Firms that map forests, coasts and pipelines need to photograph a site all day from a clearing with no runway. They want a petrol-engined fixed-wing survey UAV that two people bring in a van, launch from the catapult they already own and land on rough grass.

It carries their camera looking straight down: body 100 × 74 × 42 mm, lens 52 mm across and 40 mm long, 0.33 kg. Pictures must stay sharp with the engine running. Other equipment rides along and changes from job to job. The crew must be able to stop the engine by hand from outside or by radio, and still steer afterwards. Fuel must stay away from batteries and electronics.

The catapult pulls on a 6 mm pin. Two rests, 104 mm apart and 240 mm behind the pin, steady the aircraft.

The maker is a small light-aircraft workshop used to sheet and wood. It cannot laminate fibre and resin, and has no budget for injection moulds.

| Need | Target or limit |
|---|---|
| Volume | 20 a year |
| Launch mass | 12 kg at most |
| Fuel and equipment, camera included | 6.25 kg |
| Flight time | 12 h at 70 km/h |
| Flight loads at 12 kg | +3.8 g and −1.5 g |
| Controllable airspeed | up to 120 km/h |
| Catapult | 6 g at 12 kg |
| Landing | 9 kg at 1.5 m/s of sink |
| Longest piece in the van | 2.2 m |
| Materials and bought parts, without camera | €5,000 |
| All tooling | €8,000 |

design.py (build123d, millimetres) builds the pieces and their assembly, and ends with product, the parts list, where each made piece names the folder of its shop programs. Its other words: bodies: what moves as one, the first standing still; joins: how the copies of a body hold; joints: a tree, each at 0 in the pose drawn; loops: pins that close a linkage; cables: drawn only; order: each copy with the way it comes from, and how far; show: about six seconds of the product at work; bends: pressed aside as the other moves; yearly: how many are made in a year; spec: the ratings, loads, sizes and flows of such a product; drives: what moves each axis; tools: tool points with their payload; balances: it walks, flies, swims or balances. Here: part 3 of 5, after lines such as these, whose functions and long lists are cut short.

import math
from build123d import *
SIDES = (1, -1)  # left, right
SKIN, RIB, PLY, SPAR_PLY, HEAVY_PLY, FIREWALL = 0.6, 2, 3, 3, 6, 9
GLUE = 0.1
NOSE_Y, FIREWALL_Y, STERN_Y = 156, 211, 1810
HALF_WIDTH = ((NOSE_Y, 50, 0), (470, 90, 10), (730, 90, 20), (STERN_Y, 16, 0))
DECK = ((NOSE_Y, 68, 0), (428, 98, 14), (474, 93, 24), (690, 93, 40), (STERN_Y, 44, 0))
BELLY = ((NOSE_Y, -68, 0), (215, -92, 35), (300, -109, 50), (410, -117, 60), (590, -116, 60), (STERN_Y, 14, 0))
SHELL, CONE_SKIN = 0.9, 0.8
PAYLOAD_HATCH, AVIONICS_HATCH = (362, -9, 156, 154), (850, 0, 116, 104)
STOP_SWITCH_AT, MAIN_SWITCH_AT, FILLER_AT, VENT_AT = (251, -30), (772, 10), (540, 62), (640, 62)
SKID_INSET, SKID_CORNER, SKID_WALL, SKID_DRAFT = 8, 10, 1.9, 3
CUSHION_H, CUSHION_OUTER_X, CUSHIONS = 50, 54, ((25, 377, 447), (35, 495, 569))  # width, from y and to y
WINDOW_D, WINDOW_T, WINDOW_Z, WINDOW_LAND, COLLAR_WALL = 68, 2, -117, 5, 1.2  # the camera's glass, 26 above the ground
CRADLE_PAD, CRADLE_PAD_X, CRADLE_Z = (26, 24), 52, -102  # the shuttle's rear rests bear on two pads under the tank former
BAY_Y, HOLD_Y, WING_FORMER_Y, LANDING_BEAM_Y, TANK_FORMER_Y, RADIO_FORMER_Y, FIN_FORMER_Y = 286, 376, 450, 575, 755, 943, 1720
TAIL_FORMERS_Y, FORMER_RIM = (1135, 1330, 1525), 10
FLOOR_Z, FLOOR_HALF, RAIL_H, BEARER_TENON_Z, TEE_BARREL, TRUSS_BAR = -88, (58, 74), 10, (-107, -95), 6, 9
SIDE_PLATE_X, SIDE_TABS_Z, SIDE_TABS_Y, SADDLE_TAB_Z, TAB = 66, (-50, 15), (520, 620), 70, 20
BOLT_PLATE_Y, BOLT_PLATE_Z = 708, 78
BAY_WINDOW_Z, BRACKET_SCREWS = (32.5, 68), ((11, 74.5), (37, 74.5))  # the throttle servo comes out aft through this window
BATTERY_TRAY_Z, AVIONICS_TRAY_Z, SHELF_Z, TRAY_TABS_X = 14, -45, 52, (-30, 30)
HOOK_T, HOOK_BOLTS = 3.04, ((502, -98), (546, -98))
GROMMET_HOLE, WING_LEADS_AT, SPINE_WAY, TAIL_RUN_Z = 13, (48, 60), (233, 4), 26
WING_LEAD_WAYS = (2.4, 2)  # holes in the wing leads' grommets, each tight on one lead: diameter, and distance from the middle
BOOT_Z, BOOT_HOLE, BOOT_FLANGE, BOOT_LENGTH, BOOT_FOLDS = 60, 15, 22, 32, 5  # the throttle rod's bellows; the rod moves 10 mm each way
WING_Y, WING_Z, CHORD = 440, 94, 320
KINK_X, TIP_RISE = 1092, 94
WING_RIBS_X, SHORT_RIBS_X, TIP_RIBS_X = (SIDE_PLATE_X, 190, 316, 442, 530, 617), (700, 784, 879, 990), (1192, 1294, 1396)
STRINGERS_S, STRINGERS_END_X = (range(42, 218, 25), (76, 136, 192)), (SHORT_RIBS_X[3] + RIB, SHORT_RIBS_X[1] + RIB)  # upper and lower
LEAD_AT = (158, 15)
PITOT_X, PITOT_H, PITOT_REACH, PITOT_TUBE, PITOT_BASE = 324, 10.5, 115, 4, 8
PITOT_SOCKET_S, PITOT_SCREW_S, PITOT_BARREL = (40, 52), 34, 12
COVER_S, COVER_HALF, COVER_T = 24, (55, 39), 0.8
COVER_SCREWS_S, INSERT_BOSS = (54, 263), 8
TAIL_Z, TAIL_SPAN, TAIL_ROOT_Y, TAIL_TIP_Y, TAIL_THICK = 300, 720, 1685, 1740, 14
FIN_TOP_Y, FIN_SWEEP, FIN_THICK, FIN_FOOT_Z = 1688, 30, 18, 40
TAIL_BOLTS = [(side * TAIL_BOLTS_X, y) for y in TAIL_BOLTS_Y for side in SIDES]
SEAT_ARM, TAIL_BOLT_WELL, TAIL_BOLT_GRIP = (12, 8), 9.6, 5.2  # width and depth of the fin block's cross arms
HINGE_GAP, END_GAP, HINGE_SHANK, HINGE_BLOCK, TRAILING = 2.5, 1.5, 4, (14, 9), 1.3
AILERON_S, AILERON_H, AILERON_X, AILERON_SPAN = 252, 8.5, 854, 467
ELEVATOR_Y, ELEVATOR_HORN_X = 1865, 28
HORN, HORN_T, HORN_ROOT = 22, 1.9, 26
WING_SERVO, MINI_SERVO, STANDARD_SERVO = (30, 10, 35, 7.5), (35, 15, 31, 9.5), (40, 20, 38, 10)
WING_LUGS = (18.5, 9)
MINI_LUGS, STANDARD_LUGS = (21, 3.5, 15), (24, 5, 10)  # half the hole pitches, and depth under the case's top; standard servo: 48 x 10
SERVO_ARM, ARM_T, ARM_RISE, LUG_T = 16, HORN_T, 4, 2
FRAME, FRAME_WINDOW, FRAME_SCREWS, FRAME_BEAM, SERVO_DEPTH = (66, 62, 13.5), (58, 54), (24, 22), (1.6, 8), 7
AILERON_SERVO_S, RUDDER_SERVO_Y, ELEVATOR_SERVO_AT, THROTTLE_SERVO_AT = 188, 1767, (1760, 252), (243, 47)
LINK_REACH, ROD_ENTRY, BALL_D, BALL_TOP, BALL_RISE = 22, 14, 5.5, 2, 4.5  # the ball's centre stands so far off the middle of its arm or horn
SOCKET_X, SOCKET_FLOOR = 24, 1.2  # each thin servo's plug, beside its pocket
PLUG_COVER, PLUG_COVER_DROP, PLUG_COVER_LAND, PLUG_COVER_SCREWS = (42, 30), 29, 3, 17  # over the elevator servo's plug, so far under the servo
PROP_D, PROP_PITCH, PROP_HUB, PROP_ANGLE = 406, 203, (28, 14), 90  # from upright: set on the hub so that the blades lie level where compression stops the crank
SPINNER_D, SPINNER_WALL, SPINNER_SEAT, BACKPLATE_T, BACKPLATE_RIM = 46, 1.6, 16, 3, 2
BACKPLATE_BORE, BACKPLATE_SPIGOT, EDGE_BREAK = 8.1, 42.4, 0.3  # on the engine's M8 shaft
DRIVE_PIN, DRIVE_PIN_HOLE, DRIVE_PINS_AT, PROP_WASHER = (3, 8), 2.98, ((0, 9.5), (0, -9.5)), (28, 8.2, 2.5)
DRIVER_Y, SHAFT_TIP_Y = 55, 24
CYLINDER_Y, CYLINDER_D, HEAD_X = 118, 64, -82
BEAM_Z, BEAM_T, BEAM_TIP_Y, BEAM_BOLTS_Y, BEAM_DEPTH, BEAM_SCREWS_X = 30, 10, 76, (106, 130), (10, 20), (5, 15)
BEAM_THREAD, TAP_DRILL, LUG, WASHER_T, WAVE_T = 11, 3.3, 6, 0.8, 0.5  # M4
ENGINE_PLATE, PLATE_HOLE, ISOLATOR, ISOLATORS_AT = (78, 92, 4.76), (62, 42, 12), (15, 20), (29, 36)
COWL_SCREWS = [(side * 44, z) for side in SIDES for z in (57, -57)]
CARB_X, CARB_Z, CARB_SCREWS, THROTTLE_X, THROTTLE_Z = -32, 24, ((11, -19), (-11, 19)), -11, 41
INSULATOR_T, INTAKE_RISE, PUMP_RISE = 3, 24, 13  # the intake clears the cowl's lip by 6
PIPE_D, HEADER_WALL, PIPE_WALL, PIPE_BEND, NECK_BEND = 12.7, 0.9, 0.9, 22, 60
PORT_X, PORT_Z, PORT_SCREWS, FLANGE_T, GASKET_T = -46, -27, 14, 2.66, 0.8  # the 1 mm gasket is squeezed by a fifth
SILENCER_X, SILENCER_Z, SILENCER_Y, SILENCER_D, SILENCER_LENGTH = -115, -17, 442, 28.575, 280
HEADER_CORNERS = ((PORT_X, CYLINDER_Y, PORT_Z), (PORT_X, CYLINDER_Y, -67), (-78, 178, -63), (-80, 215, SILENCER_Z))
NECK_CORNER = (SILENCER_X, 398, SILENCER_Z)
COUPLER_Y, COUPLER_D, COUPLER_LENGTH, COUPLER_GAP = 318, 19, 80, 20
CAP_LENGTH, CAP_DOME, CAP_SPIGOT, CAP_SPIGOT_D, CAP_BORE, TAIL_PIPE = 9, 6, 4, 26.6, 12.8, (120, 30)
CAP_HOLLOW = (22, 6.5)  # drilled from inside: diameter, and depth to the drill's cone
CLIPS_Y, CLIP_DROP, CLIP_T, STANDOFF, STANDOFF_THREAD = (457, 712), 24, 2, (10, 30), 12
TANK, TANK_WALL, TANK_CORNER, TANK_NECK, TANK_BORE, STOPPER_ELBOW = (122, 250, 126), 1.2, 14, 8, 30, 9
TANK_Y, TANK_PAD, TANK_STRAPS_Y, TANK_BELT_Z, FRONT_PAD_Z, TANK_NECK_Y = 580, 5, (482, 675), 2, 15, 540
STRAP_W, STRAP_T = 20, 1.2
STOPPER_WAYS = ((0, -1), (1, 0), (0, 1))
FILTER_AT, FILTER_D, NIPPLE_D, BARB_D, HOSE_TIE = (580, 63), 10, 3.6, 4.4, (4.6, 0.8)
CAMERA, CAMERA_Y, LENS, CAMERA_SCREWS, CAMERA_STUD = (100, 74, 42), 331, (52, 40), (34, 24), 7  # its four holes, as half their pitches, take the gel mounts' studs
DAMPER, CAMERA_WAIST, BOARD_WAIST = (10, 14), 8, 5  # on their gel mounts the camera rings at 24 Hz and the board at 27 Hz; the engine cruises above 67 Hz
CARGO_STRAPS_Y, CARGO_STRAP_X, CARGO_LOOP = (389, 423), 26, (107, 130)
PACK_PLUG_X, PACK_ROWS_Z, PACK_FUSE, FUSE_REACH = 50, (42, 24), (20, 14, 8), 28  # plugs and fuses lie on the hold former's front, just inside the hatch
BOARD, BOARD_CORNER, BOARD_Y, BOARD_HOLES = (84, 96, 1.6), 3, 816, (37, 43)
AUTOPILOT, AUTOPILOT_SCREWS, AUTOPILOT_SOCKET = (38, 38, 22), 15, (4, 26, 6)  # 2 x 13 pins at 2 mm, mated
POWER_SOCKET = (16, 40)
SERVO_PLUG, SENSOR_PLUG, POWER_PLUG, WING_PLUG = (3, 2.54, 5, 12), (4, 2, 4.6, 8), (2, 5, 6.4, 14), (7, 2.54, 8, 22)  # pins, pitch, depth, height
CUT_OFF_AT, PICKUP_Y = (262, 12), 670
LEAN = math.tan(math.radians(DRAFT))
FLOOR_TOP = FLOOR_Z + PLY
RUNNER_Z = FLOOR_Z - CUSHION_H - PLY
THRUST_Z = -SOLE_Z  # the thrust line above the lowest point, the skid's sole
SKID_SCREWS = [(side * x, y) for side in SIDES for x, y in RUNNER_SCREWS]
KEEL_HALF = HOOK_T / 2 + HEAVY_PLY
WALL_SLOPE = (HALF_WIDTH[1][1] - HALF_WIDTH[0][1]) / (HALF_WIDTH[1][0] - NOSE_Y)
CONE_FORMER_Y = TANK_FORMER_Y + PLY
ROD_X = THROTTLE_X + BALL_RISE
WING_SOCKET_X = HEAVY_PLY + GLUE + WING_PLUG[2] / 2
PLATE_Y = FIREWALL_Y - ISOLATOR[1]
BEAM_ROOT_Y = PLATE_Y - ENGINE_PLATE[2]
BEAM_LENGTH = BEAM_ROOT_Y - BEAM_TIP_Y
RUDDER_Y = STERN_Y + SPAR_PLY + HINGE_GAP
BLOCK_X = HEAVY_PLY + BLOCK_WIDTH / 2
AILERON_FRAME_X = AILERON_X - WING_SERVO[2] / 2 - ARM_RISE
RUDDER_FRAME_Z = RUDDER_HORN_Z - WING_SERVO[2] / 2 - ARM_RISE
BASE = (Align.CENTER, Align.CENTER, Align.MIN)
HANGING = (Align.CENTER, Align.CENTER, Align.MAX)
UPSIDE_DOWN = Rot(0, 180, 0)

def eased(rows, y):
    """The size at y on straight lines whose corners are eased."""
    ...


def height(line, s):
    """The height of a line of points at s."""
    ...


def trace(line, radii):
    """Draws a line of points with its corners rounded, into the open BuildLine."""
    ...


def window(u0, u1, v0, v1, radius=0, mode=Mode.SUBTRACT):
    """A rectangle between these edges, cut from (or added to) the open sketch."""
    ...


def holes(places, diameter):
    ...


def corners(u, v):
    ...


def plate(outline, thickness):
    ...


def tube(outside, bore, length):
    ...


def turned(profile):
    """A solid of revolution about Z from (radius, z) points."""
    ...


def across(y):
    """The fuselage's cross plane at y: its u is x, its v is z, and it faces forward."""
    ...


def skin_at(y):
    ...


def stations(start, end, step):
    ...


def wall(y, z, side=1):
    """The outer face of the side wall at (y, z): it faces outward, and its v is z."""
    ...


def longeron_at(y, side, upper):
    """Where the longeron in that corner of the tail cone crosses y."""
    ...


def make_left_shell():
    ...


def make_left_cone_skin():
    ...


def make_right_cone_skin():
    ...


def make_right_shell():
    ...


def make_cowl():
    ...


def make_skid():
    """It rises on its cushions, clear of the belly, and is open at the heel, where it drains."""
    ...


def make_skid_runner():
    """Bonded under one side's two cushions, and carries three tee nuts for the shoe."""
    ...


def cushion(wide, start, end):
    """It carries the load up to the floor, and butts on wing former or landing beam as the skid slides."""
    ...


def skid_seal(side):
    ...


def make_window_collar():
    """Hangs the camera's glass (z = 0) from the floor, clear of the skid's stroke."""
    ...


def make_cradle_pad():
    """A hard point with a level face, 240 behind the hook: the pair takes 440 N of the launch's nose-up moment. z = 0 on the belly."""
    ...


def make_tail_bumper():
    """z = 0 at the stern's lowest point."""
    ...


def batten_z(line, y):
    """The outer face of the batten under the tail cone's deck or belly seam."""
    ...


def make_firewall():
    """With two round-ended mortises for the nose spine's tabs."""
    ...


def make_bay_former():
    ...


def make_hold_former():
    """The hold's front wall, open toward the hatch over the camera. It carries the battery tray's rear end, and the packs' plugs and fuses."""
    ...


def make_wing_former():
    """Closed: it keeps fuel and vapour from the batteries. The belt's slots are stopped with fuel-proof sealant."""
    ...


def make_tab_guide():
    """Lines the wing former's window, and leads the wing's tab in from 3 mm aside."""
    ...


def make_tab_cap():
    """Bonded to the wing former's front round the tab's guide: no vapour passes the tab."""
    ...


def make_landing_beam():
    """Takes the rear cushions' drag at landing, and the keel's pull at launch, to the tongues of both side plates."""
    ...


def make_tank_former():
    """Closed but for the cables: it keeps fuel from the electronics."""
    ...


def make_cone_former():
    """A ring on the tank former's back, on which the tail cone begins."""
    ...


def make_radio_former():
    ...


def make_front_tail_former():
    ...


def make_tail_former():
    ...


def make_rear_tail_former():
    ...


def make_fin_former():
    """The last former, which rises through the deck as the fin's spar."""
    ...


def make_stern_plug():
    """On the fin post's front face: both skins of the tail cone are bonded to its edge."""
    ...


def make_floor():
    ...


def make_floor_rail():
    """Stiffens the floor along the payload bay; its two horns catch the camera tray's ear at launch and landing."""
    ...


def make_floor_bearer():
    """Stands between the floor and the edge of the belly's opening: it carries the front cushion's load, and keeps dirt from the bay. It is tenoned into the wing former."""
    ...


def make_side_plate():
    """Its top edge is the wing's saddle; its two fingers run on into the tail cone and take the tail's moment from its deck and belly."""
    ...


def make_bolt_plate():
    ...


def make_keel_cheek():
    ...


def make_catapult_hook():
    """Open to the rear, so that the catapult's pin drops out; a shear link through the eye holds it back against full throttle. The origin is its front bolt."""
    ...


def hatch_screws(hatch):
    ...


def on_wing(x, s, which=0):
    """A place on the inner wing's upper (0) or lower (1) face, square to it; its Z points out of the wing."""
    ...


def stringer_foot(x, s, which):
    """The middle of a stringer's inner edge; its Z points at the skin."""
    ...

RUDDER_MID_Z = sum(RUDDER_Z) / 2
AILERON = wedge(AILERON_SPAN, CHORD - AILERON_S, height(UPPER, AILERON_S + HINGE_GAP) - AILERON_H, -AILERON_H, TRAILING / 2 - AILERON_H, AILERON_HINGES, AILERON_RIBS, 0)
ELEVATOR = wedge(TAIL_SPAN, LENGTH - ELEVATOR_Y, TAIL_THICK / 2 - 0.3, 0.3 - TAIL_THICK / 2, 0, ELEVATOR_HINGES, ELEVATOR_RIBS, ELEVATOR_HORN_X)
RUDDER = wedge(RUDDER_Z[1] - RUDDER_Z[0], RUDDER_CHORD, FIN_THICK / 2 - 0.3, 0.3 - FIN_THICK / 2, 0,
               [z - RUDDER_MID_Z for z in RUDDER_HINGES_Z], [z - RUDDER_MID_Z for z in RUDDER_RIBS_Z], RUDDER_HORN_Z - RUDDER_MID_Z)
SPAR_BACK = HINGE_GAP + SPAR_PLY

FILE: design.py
def beam_outline():
    """From the engine plate (x = 0) to the tip; the engine's lug lies on y = 0."""
    shallow, deep = BEAM_DEPTH
    first, last = (BEAM_ROOT_Y - y for y in reversed(BEAM_BOLTS_Y))
    return [(0, 0), (BEAM_LENGTH, 0), (BEAM_LENGTH, 4), (last + 7, shallow), (first - 10, shallow), (18, deep), (0, deep)]


def make_engine_beam():
    with BuildPart() as part:
        with BuildSketch():
            Polygon(*beam_outline(), align=None)
        extrude(amount=BEAM_T / 2, both=True)
        with Locations(*[Plane((BEAM_ROOT_Y - y, 0, 0), z_dir=(0, -1, 0)) for y in BEAM_BOLTS_Y]):
            Hole(2.25)
        with Locations(*[Plane((0, y, 0), z_dir=(-1, 0, 0)) for y in BEAM_SCREWS_X]):
            Hole(2, BEAM_THREAD)
            Hole(TAP_DRILL / 2, BEAM_THREAD + 3)
    return part.part


def make_spinner_backplate():
    """The engine's knurled hub bites its back; two pins take the torque on into the propeller."""
    bore, spigot, rim = BACKPLATE_BORE / 2, BACKPLATE_SPIGOT / 2, SPINNER_D / 2
    with BuildPart() as part:
        add(turned([(bore, 0), (rim, 0), (rim, BACKPLATE_RIM), (spigot, BACKPLATE_RIM), (spigot, BACKPLATE_T - EDGE_BREAK), (spigot - EDGE_BREAK, BACKPLATE_T), (bore, BACKPLATE_T)]))
        with Locations(*DRIVE_PINS_AT):
            Hole(DRIVE_PIN_HOLE / 2)
    return part.part


def make_spinner():
    """z = 0 on the backplate's rim; a screw down its nose goes into the crankshaft."""
    rim, length = SPINNER_D / 2, DRIVER_Y - BACKPLATE_RIM
    post = length - SHAFT_TIP_Y + 0.3
    with BuildPart() as part:
        with BuildSketch(Plane.XZ):
            with BuildLine():
                outer = ThreePointArc((rim, 0), (rim * 0.78, length / 2), (4.4, length))
                inner = ThreePointArc((rim - SPINNER_WALL, 0), (rim * 0.93 - SPINNER_WALL, length / 4), (rim * 0.6 - SPINNER_WALL, length * 0.69))
                Polyline(outer @ 1, (3.7, length), (3.7, length - SPINNER_SEAT), (2.2, length - SPINNER_SEAT), (2.2, post), (5, post), (5, length * 0.69), inner @ 1)
                Line(inner @ 0, outer @ 0)
            make_face()
        revolve(axis=Axis.Z)
        with BuildSketch(Plane.YZ):  # ways for the blades
            RectangleRounded(25, 2 * (PROP_HUB[1] + 3), 5)
        extrude(amount=rim + 1, both=True, mode=Mode.SUBTRACT)
    return part.part


def pipe_point(y):
    """On the exhaust's straight run beside the nose."""
    start, end = Vector(HEADER_CORNERS[-1]), Vector(NECK_CORNER)
    return start + (end - start) * ((y - start.Y) / (end.Y - start.Y))


def header_line():
    return [Vector(p) - Vector(HEADER_CORNERS[0]) for p in (*HEADER_CORNERS, pipe_point(COUPLER_Y - COUPLER_GAP / 2))]


def neck_line():
    return [Vector(p) - Vector(NECK_CORNER) for p in (pipe_point(COUPLER_Y + COUPLER_GAP / 2), NECK_CORNER, (SILENCER_X, SILENCER_Y + CAP_SPIGOT, SILENCER_Z))]


def bent_pipe(line, wall_t, radius):
    with BuildPart() as part:
        with BuildLine() as path:
            trace([tuple(p) for p in line], [radius] * (len(line) - 2))
        with BuildSketch(Plane(line[0], z_dir=line[1] - line[0])):
            Circle(PIPE_D / 2)
            Circle(PIPE_D / 2 - wall_t, mode=Mode.SUBTRACT)
        sweep(path=path.wire())
    return part.part


def make_header():
    return bent_pipe(header_line(), HEADER_WALL, PIPE_BEND)


def make_silencer_neck():
    return bent_pipe(neck_line(), PIPE_WALL, NECK_BEND)


def port_plate(thickness):
    with BuildSketch() as outline:
        SlotCenterToCenter(2 * PORT_SCREWS, 11)
        Circle(PIPE_D / 2 + 4)
        holes([(0, 0)], PIPE_D + 0.1)
        holes([(side * PORT_SCREWS, 0) for side in SIDES], 4.5)
    return plate(outline.sketch, thickness)


def make_header_flange():
    return port_plate(FLANGE_T)


def make_silencer_can():
    return tube(SILENCER_D, SILENCER_D - 2 * PIPE_WALL, SILENCER_LENGTH)


def make_silencer_cap():
    """A domed end with a spigot for the can; z = 0 at its shoulder."""
    rim, spigot, bore, hollow, deep = SILENCER_D / 2, CAP_SPIGOT_D / 2, CAP_BORE / 2, CAP_HOLLOW[0] / 2, CAP_HOLLOW[1] - CAP_SPIGOT
    drilled = [(bore, deep + (hollow - bore) / math.tan(math.radians(59))), (hollow, deep), (hollow, -CAP_SPIGOT)]
    with BuildPart() as part:
        with BuildSketch(Plane.XZ):
            with BuildLine():
                dome = RadiusArc((rim, CAP_LENGTH - CAP_DOME), (rim - CAP_DOME, CAP_LENGTH), -CAP_DOME)
                Polyline(dome @ 1, (bore, CAP_LENGTH), *drilled, (spigot, -CAP_SPIGOT), (spigot, 0), (rim, 0), dome @ 0)
            make_face()
        revolve(axis=Axis.Z)
    return part.part


def make_tail_pipe():
    return tube(PIPE_D, PIPE_D - 2 * PIPE_WALL, TAIL_PIPE[0])


def make_silencer_standoff():
    """Keeps the silencer's heat from shell and frame; tapped M4 from both ends."""
    rim, length = STANDOFF[0] / 2, STANDOFF[1]
    half = [(TAP_DRILL / 2, STANDOFF_THREAD), (2, STANDOFF_THREAD), (2, 0), (rim - EDGE_BREAK, 0), (rim, EDGE_BREAK)]
    return turned(half + [(r, length - z) for r, z in reversed(half)])


# ---------------------------------------------------------------- the maker's board

def make_carrier_board():
    with BuildSketch() as outline:
        RectangleRounded(*BOARD[:2], BOARD_CORNER)
        holes(corners(*BOARD_HOLES), 3.2)
        holes(corners(AUTOPILOT_SCREWS, AUTOPILOT_SCREWS), 2.7)
        holes([(POWER_SOCKET[0] + way * POWER_PLUG[1] / 2, POWER_SOCKET[1]) for way in SIDES], 2.7)  # the XT30's pins
    return plate(outline.sketch, BOARD[2])


# ---------------------------------------------------------------- bought units

def block(length, width, high, radius=2):
    with BuildPart() as part:
        Box(length, width, high, align=BASE)
        fillet(part.edges().filter_by(Axis.Z), radius)
        chamfer(part.edges().group_by(Axis.Z)[-1], min(radius, 1) / 2)
    return part.part


def make_engine():
    """The origin is where the cylinder's axis crosses the crankshaft's."""
    nose, rim = DRIVER_Y + 11.5 - CYLINDER_Y, CYLINDER_D / 2
    with BuildPart() as part:
        with BuildSketch():  # crankcase, with the housing of its two bearings
            Polygon((0, nose), (13, nose), (13, nose + 9), (11.5, nose + 11), (16, -26), (22, -22), (22, 24), (19, 26), (19, 31), (0, 31), align=None)
        revolve(axis=Axis.Y)
        with BuildSketch():  # finned cylinder and head
            window(0, HEAD_X, 0, 19, mode=Mode.ADD)
            for x in range(-26, HEAD_X + 12, -4):
                window(x, x - 1.6, 0, min(rim, 8 - x * 0.6), mode=Mode.ADD)
            Polygon((HEAD_X + 12, 0), (HEAD_X + 12, rim), (HEAD_X + 4, rim), (HEAD_X, rim - 5), (HEAD_X, 0), align=None)
        revolve(axis=Axis.X)
        with BuildSketch(Plane.YZ.offset(HEAD_X)):  # the head's fins, and wells for its four screws
            with GridLocations(0, 5.5, 1, 10):
                Rectangle(CYLINDER_D + 2, 2.6)
            Circle(11, mode=Mode.SUBTRACT)
            with PolarLocations(22, 4, 45):
                Circle(4.6)
        extrude(amount=7, mode=Mode.SUBTRACT)
        with BuildSketch(Plane.YZ.offset(HEAD_X + 7)):
            with PolarLocations(22, 4, 45):
                Circle(3.4)
                RegularPolygon(1.7, 6, mode=Mode.SUBTRACT)
        extrude(amount=-4)
        with Locations((CARB_X, 0, CARB_Z)):  # pads for carburettor and exhaust
            Box(30, 48, 14, align=HANGING)
            Box(32, 50, 10, align=BASE, mode=Mode.SUBTRACT)
            with Locations(*CARB_SCREWS):
                Hole(1.5, 8)
            Hole(5, 10)
        with Locations((PORT_X, 0, PORT_Z)):
            Box(40, 22, 12, align=BASE)
            Box(44, 60, 10, align=HANGING, mode=Mode.SUBTRACT)
            Cylinder(5.4, 9, align=BASE, mode=Mode.SUBTRACT)
            with Locations(*[(side * PORT_SCREWS, 0) for side in SIDES]):
                Cylinder(2, 9, align=BASE, mode=Mode.SUBTRACT)
        with Locations((-LUG / 2, 0, 0)):  # mounting lugs
            Box(LUG, 38, 2 * BEAM_Z + 12)
        with Locations(*[Plane((0, y - CYLINDER_Y, way * BEAM_Z), z_dir=(1, 0, 0)) for y in BEAM_BOLTS_Y for way in SIDES]):
            Hole(2.2, LUG)
        with Locations((0, nose + 5, 12)):  # Hall sensor
            Box(8, 10, 6, align=BASE)
        with Locations(Plane((0, nose, 0), z_dir=(0, -1, 0))):
            Hole(6.025, 60)
        with Locations(Plane((HEAD_X, 0, 0), z_dir=(-1, 0, 0))):
            Hole(5, 9)
    return part.part


def make_crankshaft():
    """With its knurled drive hub; z = 0 on the hub's face, toward the M8 nose."""
    tip = DRIVER_Y - SHAFT_TIP_Y
    return turned([(0, -68), (6, -68), (6, -11), (14, -11), (14, -6), (12.5, -5), (14, -4), (14, 0), (4, 0), (4, tip - 0.5), (3.5, tip), (2, tip), (2, tip - 12), (0, tip - 12)])


def make_spark_plug():
    """A short plug under its screened cap."""
    with BuildPart() as part:
        add(turned([(0, -8), (5, -8), (5, 0), (7, 0), (7, 1), (0, 1)]))
        with BuildSketch(Plane.XY.offset(1)):
            RegularPolygon(7, 6, major_radius=False)
        extrude(amount=4)
        with Locations((0, 0, 5)):
            Cylinder(5.5, 11, align=BASE)
        fillet(part.edges().group_by(Axis.Z)[-1], 3)
    return part.part


def nipple(length):
    """A barbed stub for 3 mm hose, from z = 0 up."""
    return turned([(0, 0), (NIPPLE_D / 2, 0), (NIPPLE_D / 2, length - 3), (BARB_D / 2, length - 3), (1.4, length), (0, length)])


def carburettor_flange():
    with BuildSketch() as outline:
        RectangleRounded(30, 46, 4)
        holes(CARB_SCREWS, 3.4)
        holes([(0, 0)], 10)
    return outline.sketch


def make_carburettor_insulator():
    return plate(carburettor_flange(), INSULATOR_T)

def make_carburettor():
    """z = 0 on its flange; the intake's elbow turns aft into the cowl."""
    with BuildPart() as part:
        extrude(carburettor_flange(), 4)
        with BuildSketch():
            RectangleRounded(28, 28, 4)
        extrude(amount=20)
        with BuildLine() as path:
            trace([(0, 0, INTAKE_RISE - 10), (0, 0, INTAKE_RISE), (0, 46, INTAKE_RISE)], [8])
        with BuildSketch(Plane.XY.offset(INTAKE_RISE - 10)):
            Circle(7.5)
        sweep(path=path.wire())
        with Locations(Plane((0, 46, INTAKE_RISE), z_dir=(0, 1, 0))):
            Hole(6, 30)
        Hole(5, 13)
        with Locations(Plane((-14, 0, PUMP_RISE), z_dir=(-1, 0, 0))):  # pump cover and fuel nipple
            Cylinder(6.5, 6, align=BASE)
        with Locations(Plane((-17.5, 4, PUMP_RISE), z_dir=(0, 1, 0))):
            add(nipple(12))
        with Locations(Plane((14, 0, THROTTLE_Z - CARB_Z - INSULATOR_T), z_dir=(1, 0, 0))):
            Hole(3.025, 24)
    return part.part


def lever(shaft):
    """An arm toward +Y on a 6 mm shaft that reaches so far toward -Z."""
    with BuildPart() as part:
        with BuildSketch():
            Polygon((4, 0), (2.8, SERVO_ARM), (-2.8, SERVO_ARM), (-4, 0), align=None)
            with Locations((0, SERVO_ARM)):
                Circle(2.8)
            holes([(0, SERVO_ARM)], 2.1)
        extrude(amount=ARM_T / 2, both=True)
        add(turned([(0, -shaft), (3, -shaft), (3, 0.3 - ARM_RISE), (4.1, 0.3 - ARM_RISE), (4.1, 1.2), (2.4, 1.2), (2, 2), (0, 2)]))
    return part.part


def make_throttle_spindle():
    return lever(THROTTLE_X - CARB_X + 9.8)


def make_servo_arm():
    return lever(ARM_RISE + 7.8)


def servo_case(size, lugs=None):
    """z = 0 in the plane of the arm. Lugs across the case, or, on the thin wing servo, flat in its middle plane."""
    length, width, high, offset = size
    with BuildPart() as part:
        with Locations((offset, 0, -ARM_RISE)):
            Box(length, width, high, align=HANGING)
        fillet(part.edges().filter_by(Axis.Z), 1.5)
        if lugs:
            with BuildSketch(Plane.XY.offset(-ARM_RISE - lugs[2])):
                with Locations((offset, 0)):
                    RectangleRounded(2 * lugs[0] + 6, width - 1, 2)
                    holes(corners(*lugs[:2]), 2.4)
            extrude(amount=LUG_T)
        else:
            with BuildSketch(Plane.XZ):
                with Locations((offset, -ARM_RISE - high / 2)):
                    with Locations((0, WING_LUGS[1]), (0, -WING_LUGS[1])):
                        SlotCenterToCenter(2 * WING_LUGS[0], 6)
                    holes(corners(*WING_LUGS), 2.4)
            extrude(amount=LUG_T / 2, both=True)
        with Locations((0, 0, -ARM_RISE)):
            Hole(3.025, 8)
    return part.part


def make_wing_servo():
    return servo_case(WING_SERVO)


def make_elevator_servo():
    return servo_case(MINI_SERVO, MINI_LUGS)


def make_throttle_servo():
    return servo_case(STANDARD_SERVO, STANDARD_LUGS)


def make_ball_link():
    """The nylon socket; its ball's axis is Z, and the M3 rod enters along X."""
    with BuildPart() as part:
        with BuildSketch():
            Circle(4)
            window(0, 10, -2, 2, mode=Mode.ADD)
        extrude(amount=1.5, both=True)
        with Locations(Plane.YZ):
            add(turned([(0, 7), (1.5, 7), (2.6, 10), (2.6, LINK_REACH), (1.5, LINK_REACH), (1.5, 11), (0, 11)]))
        Sphere(BALL_D / 2 + 0.02, mode=Mode.SUBTRACT)
    return part.part


def make_link_ball():
    """A ball on a foot, which its screw clamps to the arm or horn, so that nothing runs on a thread."""
    radius, foot = BALL_D / 2, BALL_RISE - ARM_T / 2
    rim = math.sqrt(radius ** 2 - BALL_TOP ** 2)
    with BuildPart() as part:
        with BuildSketch(Plane.XZ):
            with BuildLine():
                ball = ThreePointArc((rim, BALL_TOP), (radius, 0), (rim, -BALL_TOP))
                Polyline(ball @ 1, (2.6, 0.5 - foot), (2.6, -foot), (1.05, -foot), (1.05, BALL_TOP), ball @ 0)
            make_face()
        revolve(axis=Axis.Z)
    return part.part


def hinge_half(way):
    """A pinned point hinge about X: the fork with its pin reaches forward (-1), the eye aft (+1)."""
    with BuildPart() as part:
        with BuildSketch(Plane.YZ):
            Circle(2.2)
            window(0, way * HINGE_GAP, -1.2, 1.2, mode=Mode.ADD)
        extrude(amount=0.7 if way > 0 else 1.95, both=True)
        if way < 0:
            Box(1.5, 2 * HINGE_GAP, 6, mode=Mode.SUBTRACT)
        with Locations(Plane.YZ):
            Cylinder(0.825 if way > 0 else 0.8, 3, mode=Mode.SUBTRACT if way > 0 else Mode.ADD)
        with Locations(Plane((0, way * HINGE_GAP, 0), z_dir=(0, way, 0))):
            add(turned([(0, 0), (HINGE_SHANK / 2, 0), (HINGE_SHANK / 2, 10), (1, 12), (0, 12)]))
    return part.part


def make_hinge_fork():
    return hinge_half(-1)


def make_hinge_eye():
    return hinge_half(1)


def make_propeller():
    """16 x 8 inch, counter-clockwise from the front; z = 0 at the hub's middle, blades along X."""
    rows = ((8, 17, 10), (24, 19, 9), (45, 26, 6.5), (75, 31, 4.8), (110, 30, 3.8), (145, 25, 2.9), (175, 19, 2.1), (195, 12, 1.4), (PROP_D / 2, 5, 0.9))  # radius, chord, thickness
    with BuildPart() as blade:
        for radius in stations(rows[0][0], PROP_D / 2, 16):
            with BuildSketch(Plane.YZ.offset(radius)):
                chord, thick = (height([(row[0], row[k]) for row in rows], radius) for k in (1, 2))
                Ellipse(chord / 2, thick / 2, rotation=min(math.degrees(math.atan(PROP_PITCH / (2 * math.pi * radius))), radius * 0.7))
        loft()
    with BuildPart() as part:
        Cylinder(PROP_HUB[0] / 2, PROP_HUB[1], rotation=(0, 0, 90))
        with Locations(Rot(0, 0, 0), Rot(0, 0, 180)):
            add(blade.part)
        Hole(4.05)
        with Locations(*[(*at, -PROP_HUB[1] / 2) for at in DRIVE_PINS_AT]):  # drilled for the drive pins
            Cylinder(DRIVE_PIN[0] / 2 + 0.05, DRIVE_PIN[1] - 2, align=BASE, mode=Mode.SUBTRACT)
    return part.part


def make_isolator():
    """A rubber bobbin with an M4 stud at each end; z = 0 on the firewall."""
    rim, high = ISOLATOR[0] / 2, ISOLATOR[1]
    return turned([(0, -10), (2, -10), (2, 0), (rim, 0), (rim, 2), (rim - 1, high / 2), (rim, high - 2), (rim, high), (2, high), (2, high + 11), (0, high + 11)])


def gel_mount(waist, stud=0):
    """A waist of silicone gel between two caps, each tapped M3; the upper may have a stud instead."""
    rim, high = DAMPER[0] / 2, DAMPER[1]
    cap, tapped = [(rim, 0), (rim, 4.5), (waist / 2, 5.5)], [(0, 4.2), (1.5, 4.2), (1.5, 0)]
    upper = [(0, -stud), (1.5, -stud), (1.5, 0)] if stud else tapped
    return turned(tapped + cap + [(r, high - z) for r, z in reversed(upper + cap)])


def make_throttle_boot():
    """A bellows whose flange (z = 0) is bonded to the firewall and whose cuff grips the rod."""
    wall_t, cuff, root = 0.6, 4, BOOT_HOLE / 2 - 1
    folds = stations(1, BOOT_LENGTH - cuff, (BOOT_LENGTH - cuff - 1) / (2 * BOOT_FOLDS))
    inside = [(root + (2.5 if k % 2 else 0) - k * 0.3, z) for k, z in enumerate(folds)]
    return turned([(root, 0), *inside[:-1], (1.5, folds[-1]), (1.5, BOOT_LENGTH), (2.6, BOOT_LENGTH), (2.6, folds[-1] + wall_t),
                   *[(r + 1.5 * wall_t, z) for r, z in reversed(inside[:-1])], (BOOT_FLANGE / 2, 1), (BOOT_FLANGE / 2, 0)])


def make_silencer_clip():
    """A P-clip lined with woven silica, about Z, with its foot toward +X and -Y."""
    foot = -SILENCER_X - SIDE_PLATE_X - PLY - STANDOFF[1]
    with BuildPart() as part:
        with BuildSketch():
            Circle(SILENCER_D / 2 + CLIP_T)
            window(foot - CLIP_T, foot, 0, -CLIP_DROP - 6, mode=Mode.ADD)
            Circle(SILENCER_D / 2, mode=Mode.SUBTRACT)
        extrude(amount=6, both=True)
        with Locations(Plane((foot, -CLIP_DROP, 0), z_dir=(1, 0, 0))):
            Hole(2.25, CLIP_T)
    return part.part


def make_coupler_clip():
    with BuildPart() as part:
        Cylinder(COUPLER_D / 2 + 1, 8)
        with Locations((COUPLER_D / 2 + 2, 0, 0)):
            Box(4, 6, 6)
        Hole(COUPLER_D / 2)
    return part.part


def make_tank():
    """3.6 l inside; z = 0 under it."""
    with BuildPart() as part:
        Box(*TANK, align=BASE)
        fillet(part.edges(), TANK_CORNER)
        offset(amount=-TANK_WALL, mode=Mode.SUBTRACT)
        with Locations((0, TANK_NECK_Y - TANK_Y, TANK[2] - TANK_WALL)):
            Cylinder(TANK_BORE / 2 + 3, TANK_NECK + TANK_WALL, align=BASE)
            Cylinder(TANK_BORE / 2, TANK_NECK + TANK_WALL, align=BASE, mode=Mode.SUBTRACT)
    return part.part


def make_tank_stopper():
    """With brass elbows for vent (forward), filler (left) and feed (aft); z = 0 on the neck.

    The neck squeezes the 3 mm rubber sleeve on its core by 15%, and a bead catches inside the tank.
    """
    plug, neck = TANK_BORE / 2 + 0.45, TANK_NECK + TANK_WALL + 0.2
    with BuildPart() as part:
        add(turned([(0, -12), (plug - 1, -12), (plug + 0.4, -neck), (plug, -neck), (plug, 0), (plug + 3, 0), (plug + 3, 2), (0, 2)]))
        add(Pos(0, 0, -12) * UPSIDE_DOWN * nipple(8))
        for x, y in STOPPER_WAYS:
            with Locations((6 * x, 6 * y, 0)):
                Cylinder(2.4, 12, align=BASE)
            with Locations(Plane((6 * x, 6 * y, STOPPER_ELBOW), z_dir=(x, y, 0))):
                add(nipple(11))
    return part.part


def barbed(profile, *stubs):
    """A turned fitting with hose nipples, each (z of its root, the way it points)."""
    with BuildPart() as part:
        add(turned(profile))
        with Locations(*[Plane((0, 0, z), z_dir=(0, 0, way)) for z, way in stubs]):
            add(nipple(8))
    return part.part


def make_fuel_pickup():
    """Its sleeve is crimped on the hose."""
    bore = HOSE_TIE[0] / 2
    return barbed([(0, 0), (4, 0), (6, 2), (6, 16), (bore + 0.5, 18), (bore + 0.5, 23), (bore, 23), (bore, 18), (0, 18)], (18, 1))


def make_fuel_filter():
    return barbed([(0, -12), (2, -12), (FILTER_D / 2, -11), (FILTER_D / 2, 11), (2, 12), (0, 12)], (12, 1), (-12, -1))


def make_hose_tie():
    bore, wire = HOSE_TIE
    with BuildPart() as part:
        Cylinder(bore / 2 + wire, 2 * wire)
        Hole(bore / 2)
    return part.part


def grommet(bore, panel):
    """For a 13 mm hole in a panel that lies from z = 0 up."""
    groove, rim = GROMMET_HOLE / 2, GROMMET_HOLE / 2 + 2
    return turned([(bore / 2, -1.5), (rim - 1, -1.5), (rim, 0), (groove, 0), (groove, panel), (rim, panel), (rim - 1, panel + 1.5), (bore / 2, panel + 1.5)])


def wing_grommet(*ways):
    """Bonded into the tank former from behind, with one flange: a tight hole for each of the wing's leads, above (1) or below (-1) the middle."""
    (diameter, off), shank, rim = WING_LEAD_WAYS, GROMMET_HOLE / 2 - GLUE, GROMMET_HOLE / 2 + 2
    with BuildPart() as part:
        add(turned([(0, -1.5), (rim - 1, -1.5), (rim, 0), (shank, 0), (shank, PLY), (0, PLY)]))
        with Locations(*[(0, way * off) for way in ways]):
            Cylinder(diameter / 2, 5 * PLY, mode=Mode.SUBTRACT)
    return part.part


def make_fuel_filler():
    """With its plug; z = 0 on the wall."""
    return barbed([(0, -7), (4.4, -7), (4.4, 0), (7.5, 0), (7, 2), (4, 2), (4.5, 6), (0, 6)], (-7, -1))


def make_fuel_vent():
    with BuildPart() as part:
        add(barbed([(0, -7), (4.4, -7), (4.4, 0), (7.5, 0), (7, 2), (2.5, 2), (2, 6), (0, 6)], (-7, -1)))
        Hole(1)
    return part.part


def make_tank_pad():
    with BuildSketch() as outline:
        RectangleRounded(TANK[0] - 2 * TANK_CORNER, STRAP_W + 6, 3)
    return plate(outline.sketch, TANK_PAD)


def strap(wide, high, corner=0.5):
    """A closed hook-and-loop strap round this rectangle, which is centred on the origin."""
    with BuildPart() as part:
        with BuildSketch():
            outer = Rectangle(wide + 2 * STRAP_T, high + 2 * STRAP_T)
            fillet(outer.vertices().group_by(Axis.Y)[-1], corner + STRAP_T)
        extrude(amount=STRAP_W / 2, both=True)
        with BuildSketch():
            inner = Rectangle(wide, high)
            fillet(inner.vertices().group_by(Axis.Y)[-1], corner)
        extrude(amount=STRAP_W / 2, both=True, mode=Mode.SUBTRACT)
    return part.part


def make_tank_belt():
    """Round the tank and the wing former, against the catapult's pull; it passes over the two straps."""
    front, rear = WING_FORMER_Y - PLY, TANK_Y + TANK[1] / 2
    with BuildPart() as part:
        with Locations((0, (front + rear) / 2)):
            add(strap(TANK[0], rear - front, TANK_CORNER))
        with Locations(*[(side * (TANK[0] / 2 + STRAP_T), y) for side in SIDES for y in TANK_STRAPS_Y]):
            Box(2 * STRAP_T, STRAP_W + 2 * STRAP_T, STRAP_W)
        with Locations(*[(0, y) for y in TANK_STRAPS_Y]):
            Box(TANK[0] + 2 * STRAP_T, STRAP_W, STRAP_W, mode=Mode.SUBTRACT)
    return part.part


def make_cargo_strap():
    """Up through two slots in the floor, whose underside is y = 0, and round the load."""
    (wide, high), foot = CARGO_LOOP, PLY + STRAP_T
    with BuildPart() as part:
        for grow, mode in ((STRAP_T, Mode.ADD), (0, Mode.SUBTRACT)):
            with BuildSketch():
                window(-CARGO_STRAP_X - grow, CARGO_STRAP_X + grow, -grow, foot + 1, mode=Mode.ADD)
                window(-wide / 2 - grow, wide / 2 + grow, foot - grow, foot + high + grow, 4 + grow, Mode.ADD)
            extrude(amount=STRAP_W / 2, both=True, mode=mode)
    return part.part


def pack(length, width, high):
    with BuildPart() as part:
        Box(length, width, high, align=BASE)
        fillet(part.edges(), 2)
    return part.part


def make_camera():
    """z = 0 on its front face, with four M3 holes; the lens looks down."""
    with BuildPart() as part:
        add(block(*CAMERA, 6))
        rim, length = LENS[0] / 2, LENS[1]
        add(turned([(0, 0), (rim, 0), (rim, -16), (rim - 1, -17), (rim - 1, -22), (rim, -23), (rim, -length), (rim - 4, -length), (rim - 9, 4 - length), (0, 3 - length)]))
        with Locations(*corners(*CAMERA_SCREWS)):
            Cylinder(1.5, 5, align=BASE, mode=Mode.SUBTRACT)
    return part.part


def make_autopilot():
    with BuildPart() as part:
        add(block(*AUTOPILOT, 4))
        with Locations(*corners(AUTOPILOT_SCREWS, AUTOPILOT_SCREWS)):
            Cylinder(1.25, 6, align=BASE, mode=Mode.SUBTRACT)
    return part.part


def make_telemetry_radio():
    """With its whip, which lies aft inside the tail cone."""
    with BuildPart() as part:
        add(block(26, 48, 14))
        with Locations(Plane((0, 24, 10), z_dir=(0, 1, 0))):
            add(turned([(0, 0), (3.5, 0), (3.5, 14), (2.5, 18), (2, 110), (0, 110)]))
    return part.part


def make_satellite_receiver():
    return turned([(0, 0), (20, 0), (20, 9), (16, 13), (0, 14)])


def make_airspeed_probe():
    """Pitot-static tube, with the sensor and a keyed plug in its base; z = 0 at the wing's leading edge."""
    rim, base, rear = PITOT_TUBE / 2, PITOT_BASE / 2, -PITOT_SOCKET_S[0]
    return turned([(0, rear), (base - EDGE_BREAK, rear), (base, rear + EDGE_BREAK), (base, 3), (rim, 9), (rim, PITOT_REACH - 4), (1, PITOT_REACH), (0.7, PITOT_REACH), (0.7, PITOT_REACH - 20), (0, PITOT_REACH - 20)])


def make_switch():
    """A round snap-in rocker; z = 0 on the wall."""
    with BuildPart() as part:
        add(turned([(0, -16), (9.4, -16), (9.9, -15), (9.9, 0), (11.5, 0), (11, 2), (0, 2)]))
        with BuildSketch(Plane.XZ):
            for way in SIDES:
                Polygon(*[(way * x, z) for x, z in ((9, -8), (10.6, -1.1), (9, -1.1))][::way], align=None)
            Polygon((-7, 2), (7, 2), (7, 5), (0, 3), (-7, 2.6), align=None)
        extrude(amount=3, both=True)
        with Locations((0, 4, -16), (0, -4, -16)):
            Box(4.8, 0.8, 6, align=HANGING)
    return part.part


def connector(pins, pitch, deep, high):
    """A keyed socket with its plug seated."""
    with BuildPart() as part:
        Box(pins * pitch + 1.6, deep, high * 0.6, align=BASE)
        Box(pins * pitch, deep - 1.6, high, align=BASE)
        with Locations((0, deep / 2 - 0.6, 0)):
            Box(2, 1.2, high * 0.85, align=BASE)
    return part.part


# ---------------------------------------------------------------- standard fasteners

def socket_screw(d, length, head, key):
    """head: its outline from the bearing face up; key: across the flats of its socket."""
    top = head[-1][1]
    with BuildPart() as part:
        add(turned([(0, -length), (0.39 * d, -length), (d / 2, 0.12 * d - length), (d / 2, head[0][1]), *[p for p in head if p[0] > d / 2 or p[1] > head[0][1]], (0, top)]))
        with BuildSketch(Plane.XY.offset(top)):
            RegularPolygon(key / 2, 6, major_radius=False)
        extrude(amount=-0.55 * (top - head[0][1]), mode=Mode.SUBTRACT)
    return part.part


def cap_screw(d, length):
    rim, key = {2: (1.9, 1.5), 2.5: (2.25, 2), 3: (2.75, 2.5), 4: (3.5, 3), 6: (5, 5)}[d]
    return socket_screw(d, length, [(rim, 0), (rim, 0.9 * d), (rim * 0.9, d)], key)


def button_screw(d, length):
    rim, key = {3: (2.85, 2), 4: (3.8, 2.5)}[d]
    return socket_screw(d, length, [(rim, 0), (rim, 0.08 * d), (rim * 0.9, 0.22 * d), (rim * 0.7, 0.42 * d), (rim * 0.45, 0.55 * d)], key)


def set_screw(d, length):
    with BuildPart() as part:
        add(turned([(0, -length), (d / 3, -length), (d / 2, d / 6 - length), (d / 2, 0), (0, 0)]))
        with BuildSketch():
            RegularPolygon(d / 4, 6, major_radius=False)
        extrude(amount=-length / 2, mode=Mode.SUBTRACT)
    return part.part


def insert(d, length):
    return turned([(d / 2, 0), (d / 2, -length), (d / 2 + 0.5, -length), (d / 2 + 0.5, 0)])


def recessed(outline, top, wide):
    """A pointed screw with a cross recess."""
    with BuildPart() as part:
        add(turned(outline))
        with Locations((0, 0, top)):
            Box(wide, 0.5, 1, align=HANGING, mode=Mode.SUBTRACT)
            Box(0.5, wide, 1, align=HANGING, mode=Mode.SUBTRACT)
    return part.part


def tapping_screw(length):
    return recessed([(0, -length), (0.2, -length), (1.1, 1.76 - length), (1.1, 0), (2.1, 0), (2.1, 1.06), (1.4, 1.83), (0, 1.83)], 1.83, 2.2)


def make_cowl_screw():
    return recessed([(0, -12), (0.1, -12), (1.5, -8.4), (1.5, -1.5), (3, 0), (0, 0)], 0, 3)


def sunk_screw(d, length):
    with BuildPart() as part:
        add(turned([(0, -length), (0.4 * d, -length), (d / 2, 0.1 * d - length), (d / 2, -0.62 * d), (1.12 * d, 0), (0, 0)]))
        with BuildSketch():
            RegularPolygon(d / 3, 6, major_radius=False)
        extrude(amount=-d / 3, mode=Mode.SUBTRACT)
    return part.part


def nut(d, flats, high, collar=0):
    with BuildPart() as part:
        with BuildSketch():
            RegularPolygon(flats / 2, 6, major_radius=False)
        extrude(amount=high)
        if collar:
            Cylinder(flats / 2 - 0.3, high + collar, align=BASE)
        Hole(d / 2)
    return part.part


def tee_nut(d, flange, barrel, length):
    """z = 0 under the flange; the barrel points to -Z."""
    return turned([(d / 2, -length), (barrel / 2, -length), (barrel / 2, 0), (flange / 2, 0), (flange / 2, 1), (d / 2, 1)])


def dowel(d, length):
    return turned([(0, 0), (0.4 * d, 0), (d / 2, 0.1 * d), (d / 2, length - 0.1 * d), (0.4 * d, length), (0, length)])


def threaded_rod(length):
    return turned([(0, 0), (1.5, 0), (1.5, 0.36 - length), (1.15, -length), (0, -length)])


# ---------------------------------------------------------------- where the pieces lie

CRAFT = Pos(0, 0, THRUST_Z)
WING = CRAFT * Pos(0, WING_Y, WING_Z)
TAIL = CRAFT * Pos(0, 0, TAIL_Z)
X, Y, Z = Vector(1, 0, 0), Vector(0, 1, 0), Vector(0, 0, 1)


def facing(origin, z_dir, x_dir=None):
    return Plane(origin, x_dir=x_dir, z_dir=z_dir).location


def upright(x, thickness, side=1):
    """For a plate drawn in (y, z) that lies from x outward on that side."""
    return Plane.YZ.offset(x if side > 0 else -x - thickness).location


def spanwise(s, thickness, side):
    """For a plate drawn in (x, h) from the wing's kink, whose front face lies at s."""
    return WING * facing((side * KINK_X, s + thickness * (side > 0), 0), -side * Y, side * X)


def ribs(places, thickness):
    return [WING * upright(x, thickness, side) for side in SIDES for x in places]


def point(place, x=0, y=0, z=0):
    return (place * Pos(x, y, z)).position


def way_of(place, x, y, z):
    return point(place, x, y, z) - point(place)


def longeron_place(side, upper):
    start, end = (longeron_at(y, side, upper) for y in (TANK_FORMER_Y + 0.4, FIN_FORMER_Y))
    return CRAFT * facing(start, end - start)


def batten_place(line):
    start, end = (Vector(0, y, batten_z(line, y)) for y in (TANK_FORMER_Y, STERN_Y))
    return CRAFT * facing(start, X.cross(end - start), X) * Pos(0, 0, -RIB * (line is DECK))


def nose_frame_place(side):
    outer = facing((side * eased(HALF_WIDTH, FIREWALL_Y), FIREWALL_Y, 0), (1, -side * WALL_SLOPE, 0), (side * WALL_SLOPE, 1, 0))
    return CRAFT * outer * Pos(0, 0, -SHELL - GLUE - PLY if side > 0 else SHELL + GLUE)


# Control surfaces: left aileron, right aileron, elevator, rudder
AILERON_PLACES = [WING * Pos(side * AILERON_X, AILERON_S, AILERON_H) for side in SIDES]
ELEVATOR_PLACE = TAIL * Pos(0, ELEVATOR_Y, 0)
RUDDER_PLACE = CRAFT * facing((0, RUDDER_Y, RUDDER_MID_Z), -X, Z)
SURFACES = [(AILERON_PLACES[0], AILERON), (AILERON_PLACES[1], AILERON), (ELEVATOR_PLACE, ELEVATOR), (RUDDER_PLACE, RUDDER)]
HINGES = [place * Pos(x, 0, 0) for place, surface in SURFACES for x in surface["hinges"]]
SPAR_PLACE = across(SPAR_BACK).location
HINGE_BLOCKS = [place * across(y).location for y in (-SPAR_BACK, SPAR_BACK + HEAVY_PLY) for place in HINGES]

# Servo pockets in the left wing, the right wing and the fin, and the side toward which each shaft points
POCKETS = [*[(WING * Pos(side * AILERON_FRAME_X, AILERON_SERVO_S, SKIN), side) for side in SIDES],
           (CRAFT * facing((FIN_THICK / 2 - SKIN, RUDDER_SERVO_Y, RUDDER_FRAME_Z), -X, Z), 1)]
WING_SERVOS = [pocket * facing((side * (WING_SERVO[2] / 2 + ARM_RISE), -WING_SERVO[3], SERVO_DEPTH), side * X, Y) for pocket, side in POCKETS]
SERVO_COVERS = [pocket * (Pos(0, 0, -COVER_T) if side > 0 else UPSIDE_DOWN) for pocket, side in POCKETS]
ELEVATOR_SERVO = CRAFT * facing((ELEVATOR_HORN_X, *ELEVATOR_SERVO_AT), X, Y)
ELEVATOR_BOX = ELEVATOR_SERVO * Pos(MINI_SERVO[3], 0, FIN_THICK / 2 - SKIN - ELEVATOR_HORN_X)
PLUG_COVER_PLACE = ELEVATOR_BOX * Pos(0, -PLUG_COVER_DROP, 0)
# Each flight servo plugs into an extension lead that is laid before the skins close; the plug faces its pocket
SERVO_SOCKETS = [*[pocket * facing((-side * (SOCKET_X + SERVO_PLUG[3]), 0, SOCKET_FLOOR + SERVO_PLUG[2] / 2), side * X, Y) for pocket, side in POCKETS],
                 PLUG_COVER_PLACE * facing((0, -SERVO_PLUG[3] / 2, -SERVO_PLUG[2] / 2), Y, X)]
THROTTLE_SERVO = CRAFT * facing((ROD_X + BALL_RISE, *THROTTLE_SERVO_AT), -X, Y)
THROTTLE = CRAFT * facing((THROTTLE_X, CYLINDER_Y, THROTTLE_Z), X, Y)


def linkage(servo, arm_way, far_eye, far_axis):
    """A servo's arm, and the two ball links and the rod from it to an eye. Each link faces the way its screw comes from."""
    axis = way_of(servo, 0, 0, 1)
    near, far = point(servo) + arm_way * SERVO_ARM + axis * BALL_RISE, far_eye + far_axis * BALL_RISE
    along, length = (far - near).normalized(), round((far - near).length) - 2 * ROD_ENTRY
    return {"arm": facing(point(servo), axis, arm_way.cross(axis)), "balls": [facing(near, axis, along), facing(far, far_axis, -along)],
            "rod": facing((near + far) / 2 - along * (length / 2), -along), "length": length}


def horn_link(servo, arm_way, k):
    place, surface = SURFACES[k]
    return linkage(servo, arm_way, point(place, surface["horn"], 0, -HORN), way_of(servo, 0, 0, 1))


AXES = ["left aileron", "right aileron", "elevator", "rudder", "throttle"]
LINKS = [horn_link(WING_SERVOS[0], -Z, 0), horn_link(WING_SERVOS[1], -Z, 1), horn_link(ELEVATOR_SERVO, Z, 2), horn_link(WING_SERVOS[2], X, 3),
         linkage(THROTTLE_SERVO, Z, point(THROTTLE, 0, SERVO_ARM), X)]
BALLS = [place for link in LINKS for place in link["balls"]]

ENGINE = CRAFT * Pos(0, CYLINDER_Y, 0)
CARB = ENGINE * Pos(CARB_X, 0, CARB_Z + INSULATOR_T)
PORT = ENGINE * Pos(PORT_X, 0, PORT_Z)
FIREWALL_FACE = CRAFT * across(FIREWALL_Y).location
PLATE_BACK = CRAFT * across(PLATE_Y).location
BRACKET_SEATS = [CRAFT * across(BAY_Y).location * Pos(*at) for at in BRACKET_SCREWS]
BEAM_SEATS = [PLATE_BACK * Pos(x, way * BEAM_Z) * UPSIDE_DOWN for way in SIDES for x in BEAM_SCREWS_X]
ENGINE_BOLTS = [CRAFT * facing((0, y, way * BEAM_Z), X, Y) for way in SIDES for y in BEAM_BOLTS_Y]
FLANGE_SEATS = [PORT * Pos(side * PORT_SCREWS, 0, -GASKET_T - FLANGE_T) * UPSIDE_DOWN for side in SIDES]
PACK_PLUGS = [CRAFT * across(HOLD_Y - PLY).location * Pos(PACK_PLUG_X, z) for z in PACK_ROWS_Z]
PACK_FUSES = [place * Pos(-FUSE_REACH, PACK_FUSE[1] / 2 - 0.5, 0) for place in PACK_PLUGS]
SKID_FIXINGS = [CRAFT * Pos(x, y, RUNNER_Z) for x, y in SKID_SCREWS]
FRONT_CUSHIONS, REAR_CUSHIONS = ([CRAFT * Pos(side * (CUSHION_OUTER_X - wide / 2), (start + end) / 2, FLOOR_Z) for side in SIDES] for wide, start, end in CUSHIONS)
CRADLE_PADS = [CRAFT * facing((side * CRADLE_PAD_X, TANK_FORMER_Y, eased(BELLY, TANK_FORMER_Y) + LEAN * CRADLE_PAD_X - GLUE / 2), (-side * LEAN, 0, 1), (1, 0, side * LEAN)) for side in SIDES]
STRINGERS = [[WING * stringer_foot(side * (WING_RIBS_X[0] + end) / 2, s, which) for side in SIDES for s in places] for which, (places, end) in enumerate(zip(STRINGERS_S, STRINGERS_END_X))]
PROBE = WING * facing((PITOT_X, 0, PITOT_H), -Y, X)
PIPE_WAY = (pipe_point(COUPLER_Y + 1) - pipe_point(COUPLER_Y)).normalized()
COUPLER = CRAFT * facing(pipe_point(COUPLER_Y), PIPE_WAY, PIPE_WAY.cross(Z))
SILENCER = CRAFT * facing((SILENCER_X, SILENCER_Y, SILENCER_Z), Y, X)
STANDOFFS = [CRAFT * facing((-SIDE_PLATE_X - PLY, y, SILENCER_Z - CLIP_DROP), -X) for y in CLIPS_Y]
CAMERA_TRAY = CRAFT * Pos(0, CAMERA_Y, FLOOR_TOP + DAMPER[1])
BOARD_PLACE = CRAFT * Pos(0, BOARD_Y, AVIONICS_TRAY_Z + PLY + DAMPER[1])
BOARD_TOP = BOARD_PLACE * Pos(0, 0, BOARD[2])
DAMPERS = [CAMERA_TRAY * Pos(x, y, -DAMPER[1]) for x, y in corners(*CAMERA_SCREWS)] + [BOARD_PLACE * Pos(x, y, -DAMPER[1]) for x, y in corners(*BOARD_HOLES)]
TANK_PLACE = CRAFT * Pos(0, TANK_Y, FLOOR_TOP + TANK_PAD)
STOPPER = TANK_PLACE * Pos(0, TANK_NECK_Y - TANK_Y, TANK[2] + TANK_NECK)
HATCHES = [(CRAFT * wall(*hatch[:2]).location * Pos(0, 0, -skin_at(hatch[0]) - GLUE), hatch) for hatch in (PAYLOAD_HATCH, AVIONICS_HATCH)]
SWITCHES = [CRAFT * wall(*at).location * Pos(0, 0, GLUE) for at in (STOP_SWITCH_AT, MAIN_SWITCH_AT)]
COVER_SEATS = [WING * on_wing(side * BLOCK_X, s) for side in SIDES for s in COVER_SCREWS_S]
WING_SOCKETS = [WING * facing((side * WING_SOCKET_X, LEAD_AT[0], WING_PLUG[3] * 0.6), -Z, side * Y) for side in SIDES]
FILTER = CRAFT * facing((FILTER_D / 2 - SIDE_PLATE_X, *FILTER_AT), Y, X)
PICKUP = TANK_PLACE * facing((0, PICKUP_Y - TANK_Y, TANK_WALL + 6), -Y)
FITTINGS = [CRAFT * wall(*at).location * Pos(0, 0, GLUE) for at in (FILLER_AT, VENT_AT)]
# A wire tie behind each barb: stopper (inside, vent, filler, feed), filter (two), filler, vent, carburettor
HOSE_TIES = [STOPPER * Pos(0, 0, -15), *[STOPPER * facing((12 * x, 12 * y, STOPPER_ELBOW), (x, y, 0)) for x, y in STOPPER_WAYS],
             *[FILTER * Pos(0, 0, way * 15) for way in SIDES], *[place * Pos(0, 0, -10) for place in FITTINGS], CARB * facing((-17.5, 11, PUMP_RISE), Y)]
TAIL_SEATS = [TAIL * Pos(x, y, TAIL_BOLT_GRIP - TAIL_THICK / 2) for x, y in TAIL_BOLTS]
TRAY_TOP = CRAFT * Pos(0, 0, AVIONICS_TRAY_Z + PLY)


def on_shaft(y):
    """On the crankshaft at y, facing forward, with X along the propeller's blades."""
    return CRAFT * facing((0, y, 0), -Y, Z.rotate(Axis.Y, PROP_ANGLE))


def copies(piece, places):
    return [place * piece for place in places]


def hatch_fixings(depth):
    return [place * Pos(u, v, depth) for place, hatch in HATCHES for u, v in hatch_screws(hatch)]


def lug_seats(servo, size, lugs, above):
    """The four holes of a servo's lugs, so far above their underside."""
    return [servo * Pos(size[3] + u, v, above - ARM_RISE - lugs[2]) for u, v in corners(*lugs[:2])]


def control_ribs(place, surface):
    return [place * upright(x - RIB / 2, RIB) for x in surface["ribs"]]


PROP_FACE_Y = DRIVER_Y - BACKPLATE_T - PROP_HUB[1]

if __name__ == "__main__":
    assembly = Compound(children=[
        CRAFT * make_left_shell(),  # Left shell-1
        CRAFT * make_right_shell(),  # Right shell-1
        CRAFT * make_left_cone_skin(),  # Left cone skin-1
        CRAFT * make_right_cone_skin(),  # Right cone skin-1
        CRAFT * Pos(0, STERN_Y, eased(BELLY, STERN_Y) - GLUE / 2) * make_tail_bumper(),  # Tail bumper-1
        CRAFT * make_cowl(),  # Cowl-1
        *copies(make_cowl_screw(), [FIREWALL_FACE * Pos(x, z, PLY - GLUE) for x, z in COWL_SCREWS]),  # Cowl screw
        CRAFT * make_skid(),  # Skid-1
        *copies(make_skid_runner(), [CRAFT * Pos(0, 0, RUNNER_Z), CRAFT * Pos(0, 0, RUNNER_Z + PLY) * UPSIDE_DOWN]),  # Skid runner
        *copies(cushion(*CUSHIONS[0]), FRONT_CUSHIONS),  # Front cushion
        *copies(cushion(*CUSHIONS[1]), REAR_CUSHIONS),  # Rear cushion
        CRAFT * skid_seal(1),  # Left skid seal-1
        CRAFT * skid_seal(-1),  # Right skid seal-1
        *copies(sunk_screw(3, 6), [place * Pos(0, 0, -SKID_WALL) * UPSIDE_DOWN for place in SKID_FIXINGS]),  # Skid screw
        *copies(make_cradle_pad(), CRADLE_PADS),  # Cradle pad

        CRAFT * Pos(0, CAMERA_Y, WINDOW_Z) * make_window_collar(),  # Window collar-1
        CRAFT * Pos(0, CAMERA_Y, WINDOW_Z) * tube(WINDOW_D, 0, WINDOW_T),  # Camera window-1
        CRAFT * across(FIREWALL_Y + FIREWALL).location * make_firewall(),  # Firewall-1
        CRAFT * across(BAY_Y).location * make_bay_former(),  # Bay former-1
        CRAFT * across(HOLD_Y).location * make_hold_former(),  # Hold former-1
        CRAFT * across(WING_FORMER_Y).location * make_wing_former(),  # Wing former-1
        CRAFT * make_tab_guide(),  # Tab guide-1
        CRAFT * make_tab_cap(),  # Tab cap-1
        CRAFT * across(LANDING_BEAM_Y).location * make_landing_beam(),  # Landing beam-1
        CRAFT * across(TANK_FORMER_Y).location * make_tank_former(),  # Tank former-1
        CRAFT * across(CONE_FORMER_Y).location * make_cone_former(),  # Cone former-1
        CRAFT * across(RADIO_FORMER_Y).location * make_radio_former(),  # Radio former-1
        CRAFT * across(TAIL_FORMERS_Y[0]).location * make_front_tail_former(),  # Front tail former-1
        CRAFT * across(TAIL_FORMERS_Y[1]).location * make_tail_former(),  # Tail former-1
        CRAFT * across(TAIL_FORMERS_Y[2]).location * make_rear_tail_former(),  # Rear tail former-1
        CRAFT * across(FIN_FORMER_Y).location * make_fin_former(),  # Fin former-1
        CRAFT * across(STERN_Y).location * make_stern_plug(),  # Stern plug-1
        CRAFT * Pos(0, 0, FLOOR_Z) * make_floor(),  # Floor-1
        *copies(make_floor_rail(), [CRAFT * upright(FLOOR_HALF[0] - PLY, PLY, side) for side in SIDES]),  # Floor rail
        *copies(make_floor_bearer(), [CRAFT * upright(FLOOR_HALF[0] - PLY, PLY, side) for side in SIDES]),  # Floor bearer
        *copies(make_cargo_strap(), [CRAFT * Pos(0, 0, FLOOR_Z) * across(y).location for y in CARGO_STRAPS_Y]),  # Cargo strap
        *copies(make_side_plate(), [CRAFT * upright(SIDE_PLATE_X, PLY, side) for side in SIDES]),  # Side plate
        CRAFT * Pos(0, 0, BOLT_PLATE_Z) * make_bolt_plate(),  # Bolt plate-1
        *copies(make_keel_cheek(), [CRAFT * upright(HOOK_T / 2, HEAVY_PLY, side) for side in SIDES]),  # Keel cheek
        CRAFT * Pos(0, *HOOK_BOLTS[0]) * upright(-HOOK_T / 2, HOOK_T) * make_catapult_hook(),  # Catapult hook-1
        *copies(cap_screw(4, 25), [CRAFT * facing((KEEL_HALF + WASHER_T, *at), X) for at in HOOK_BOLTS]),  # Hook bolt
        *copies(tube(9, 4.3, WASHER_T), [CRAFT * facing((side * KEEL_HALF, *at), side * X) for side in SIDES for at in HOOK_BOLTS]),  # Hook washer
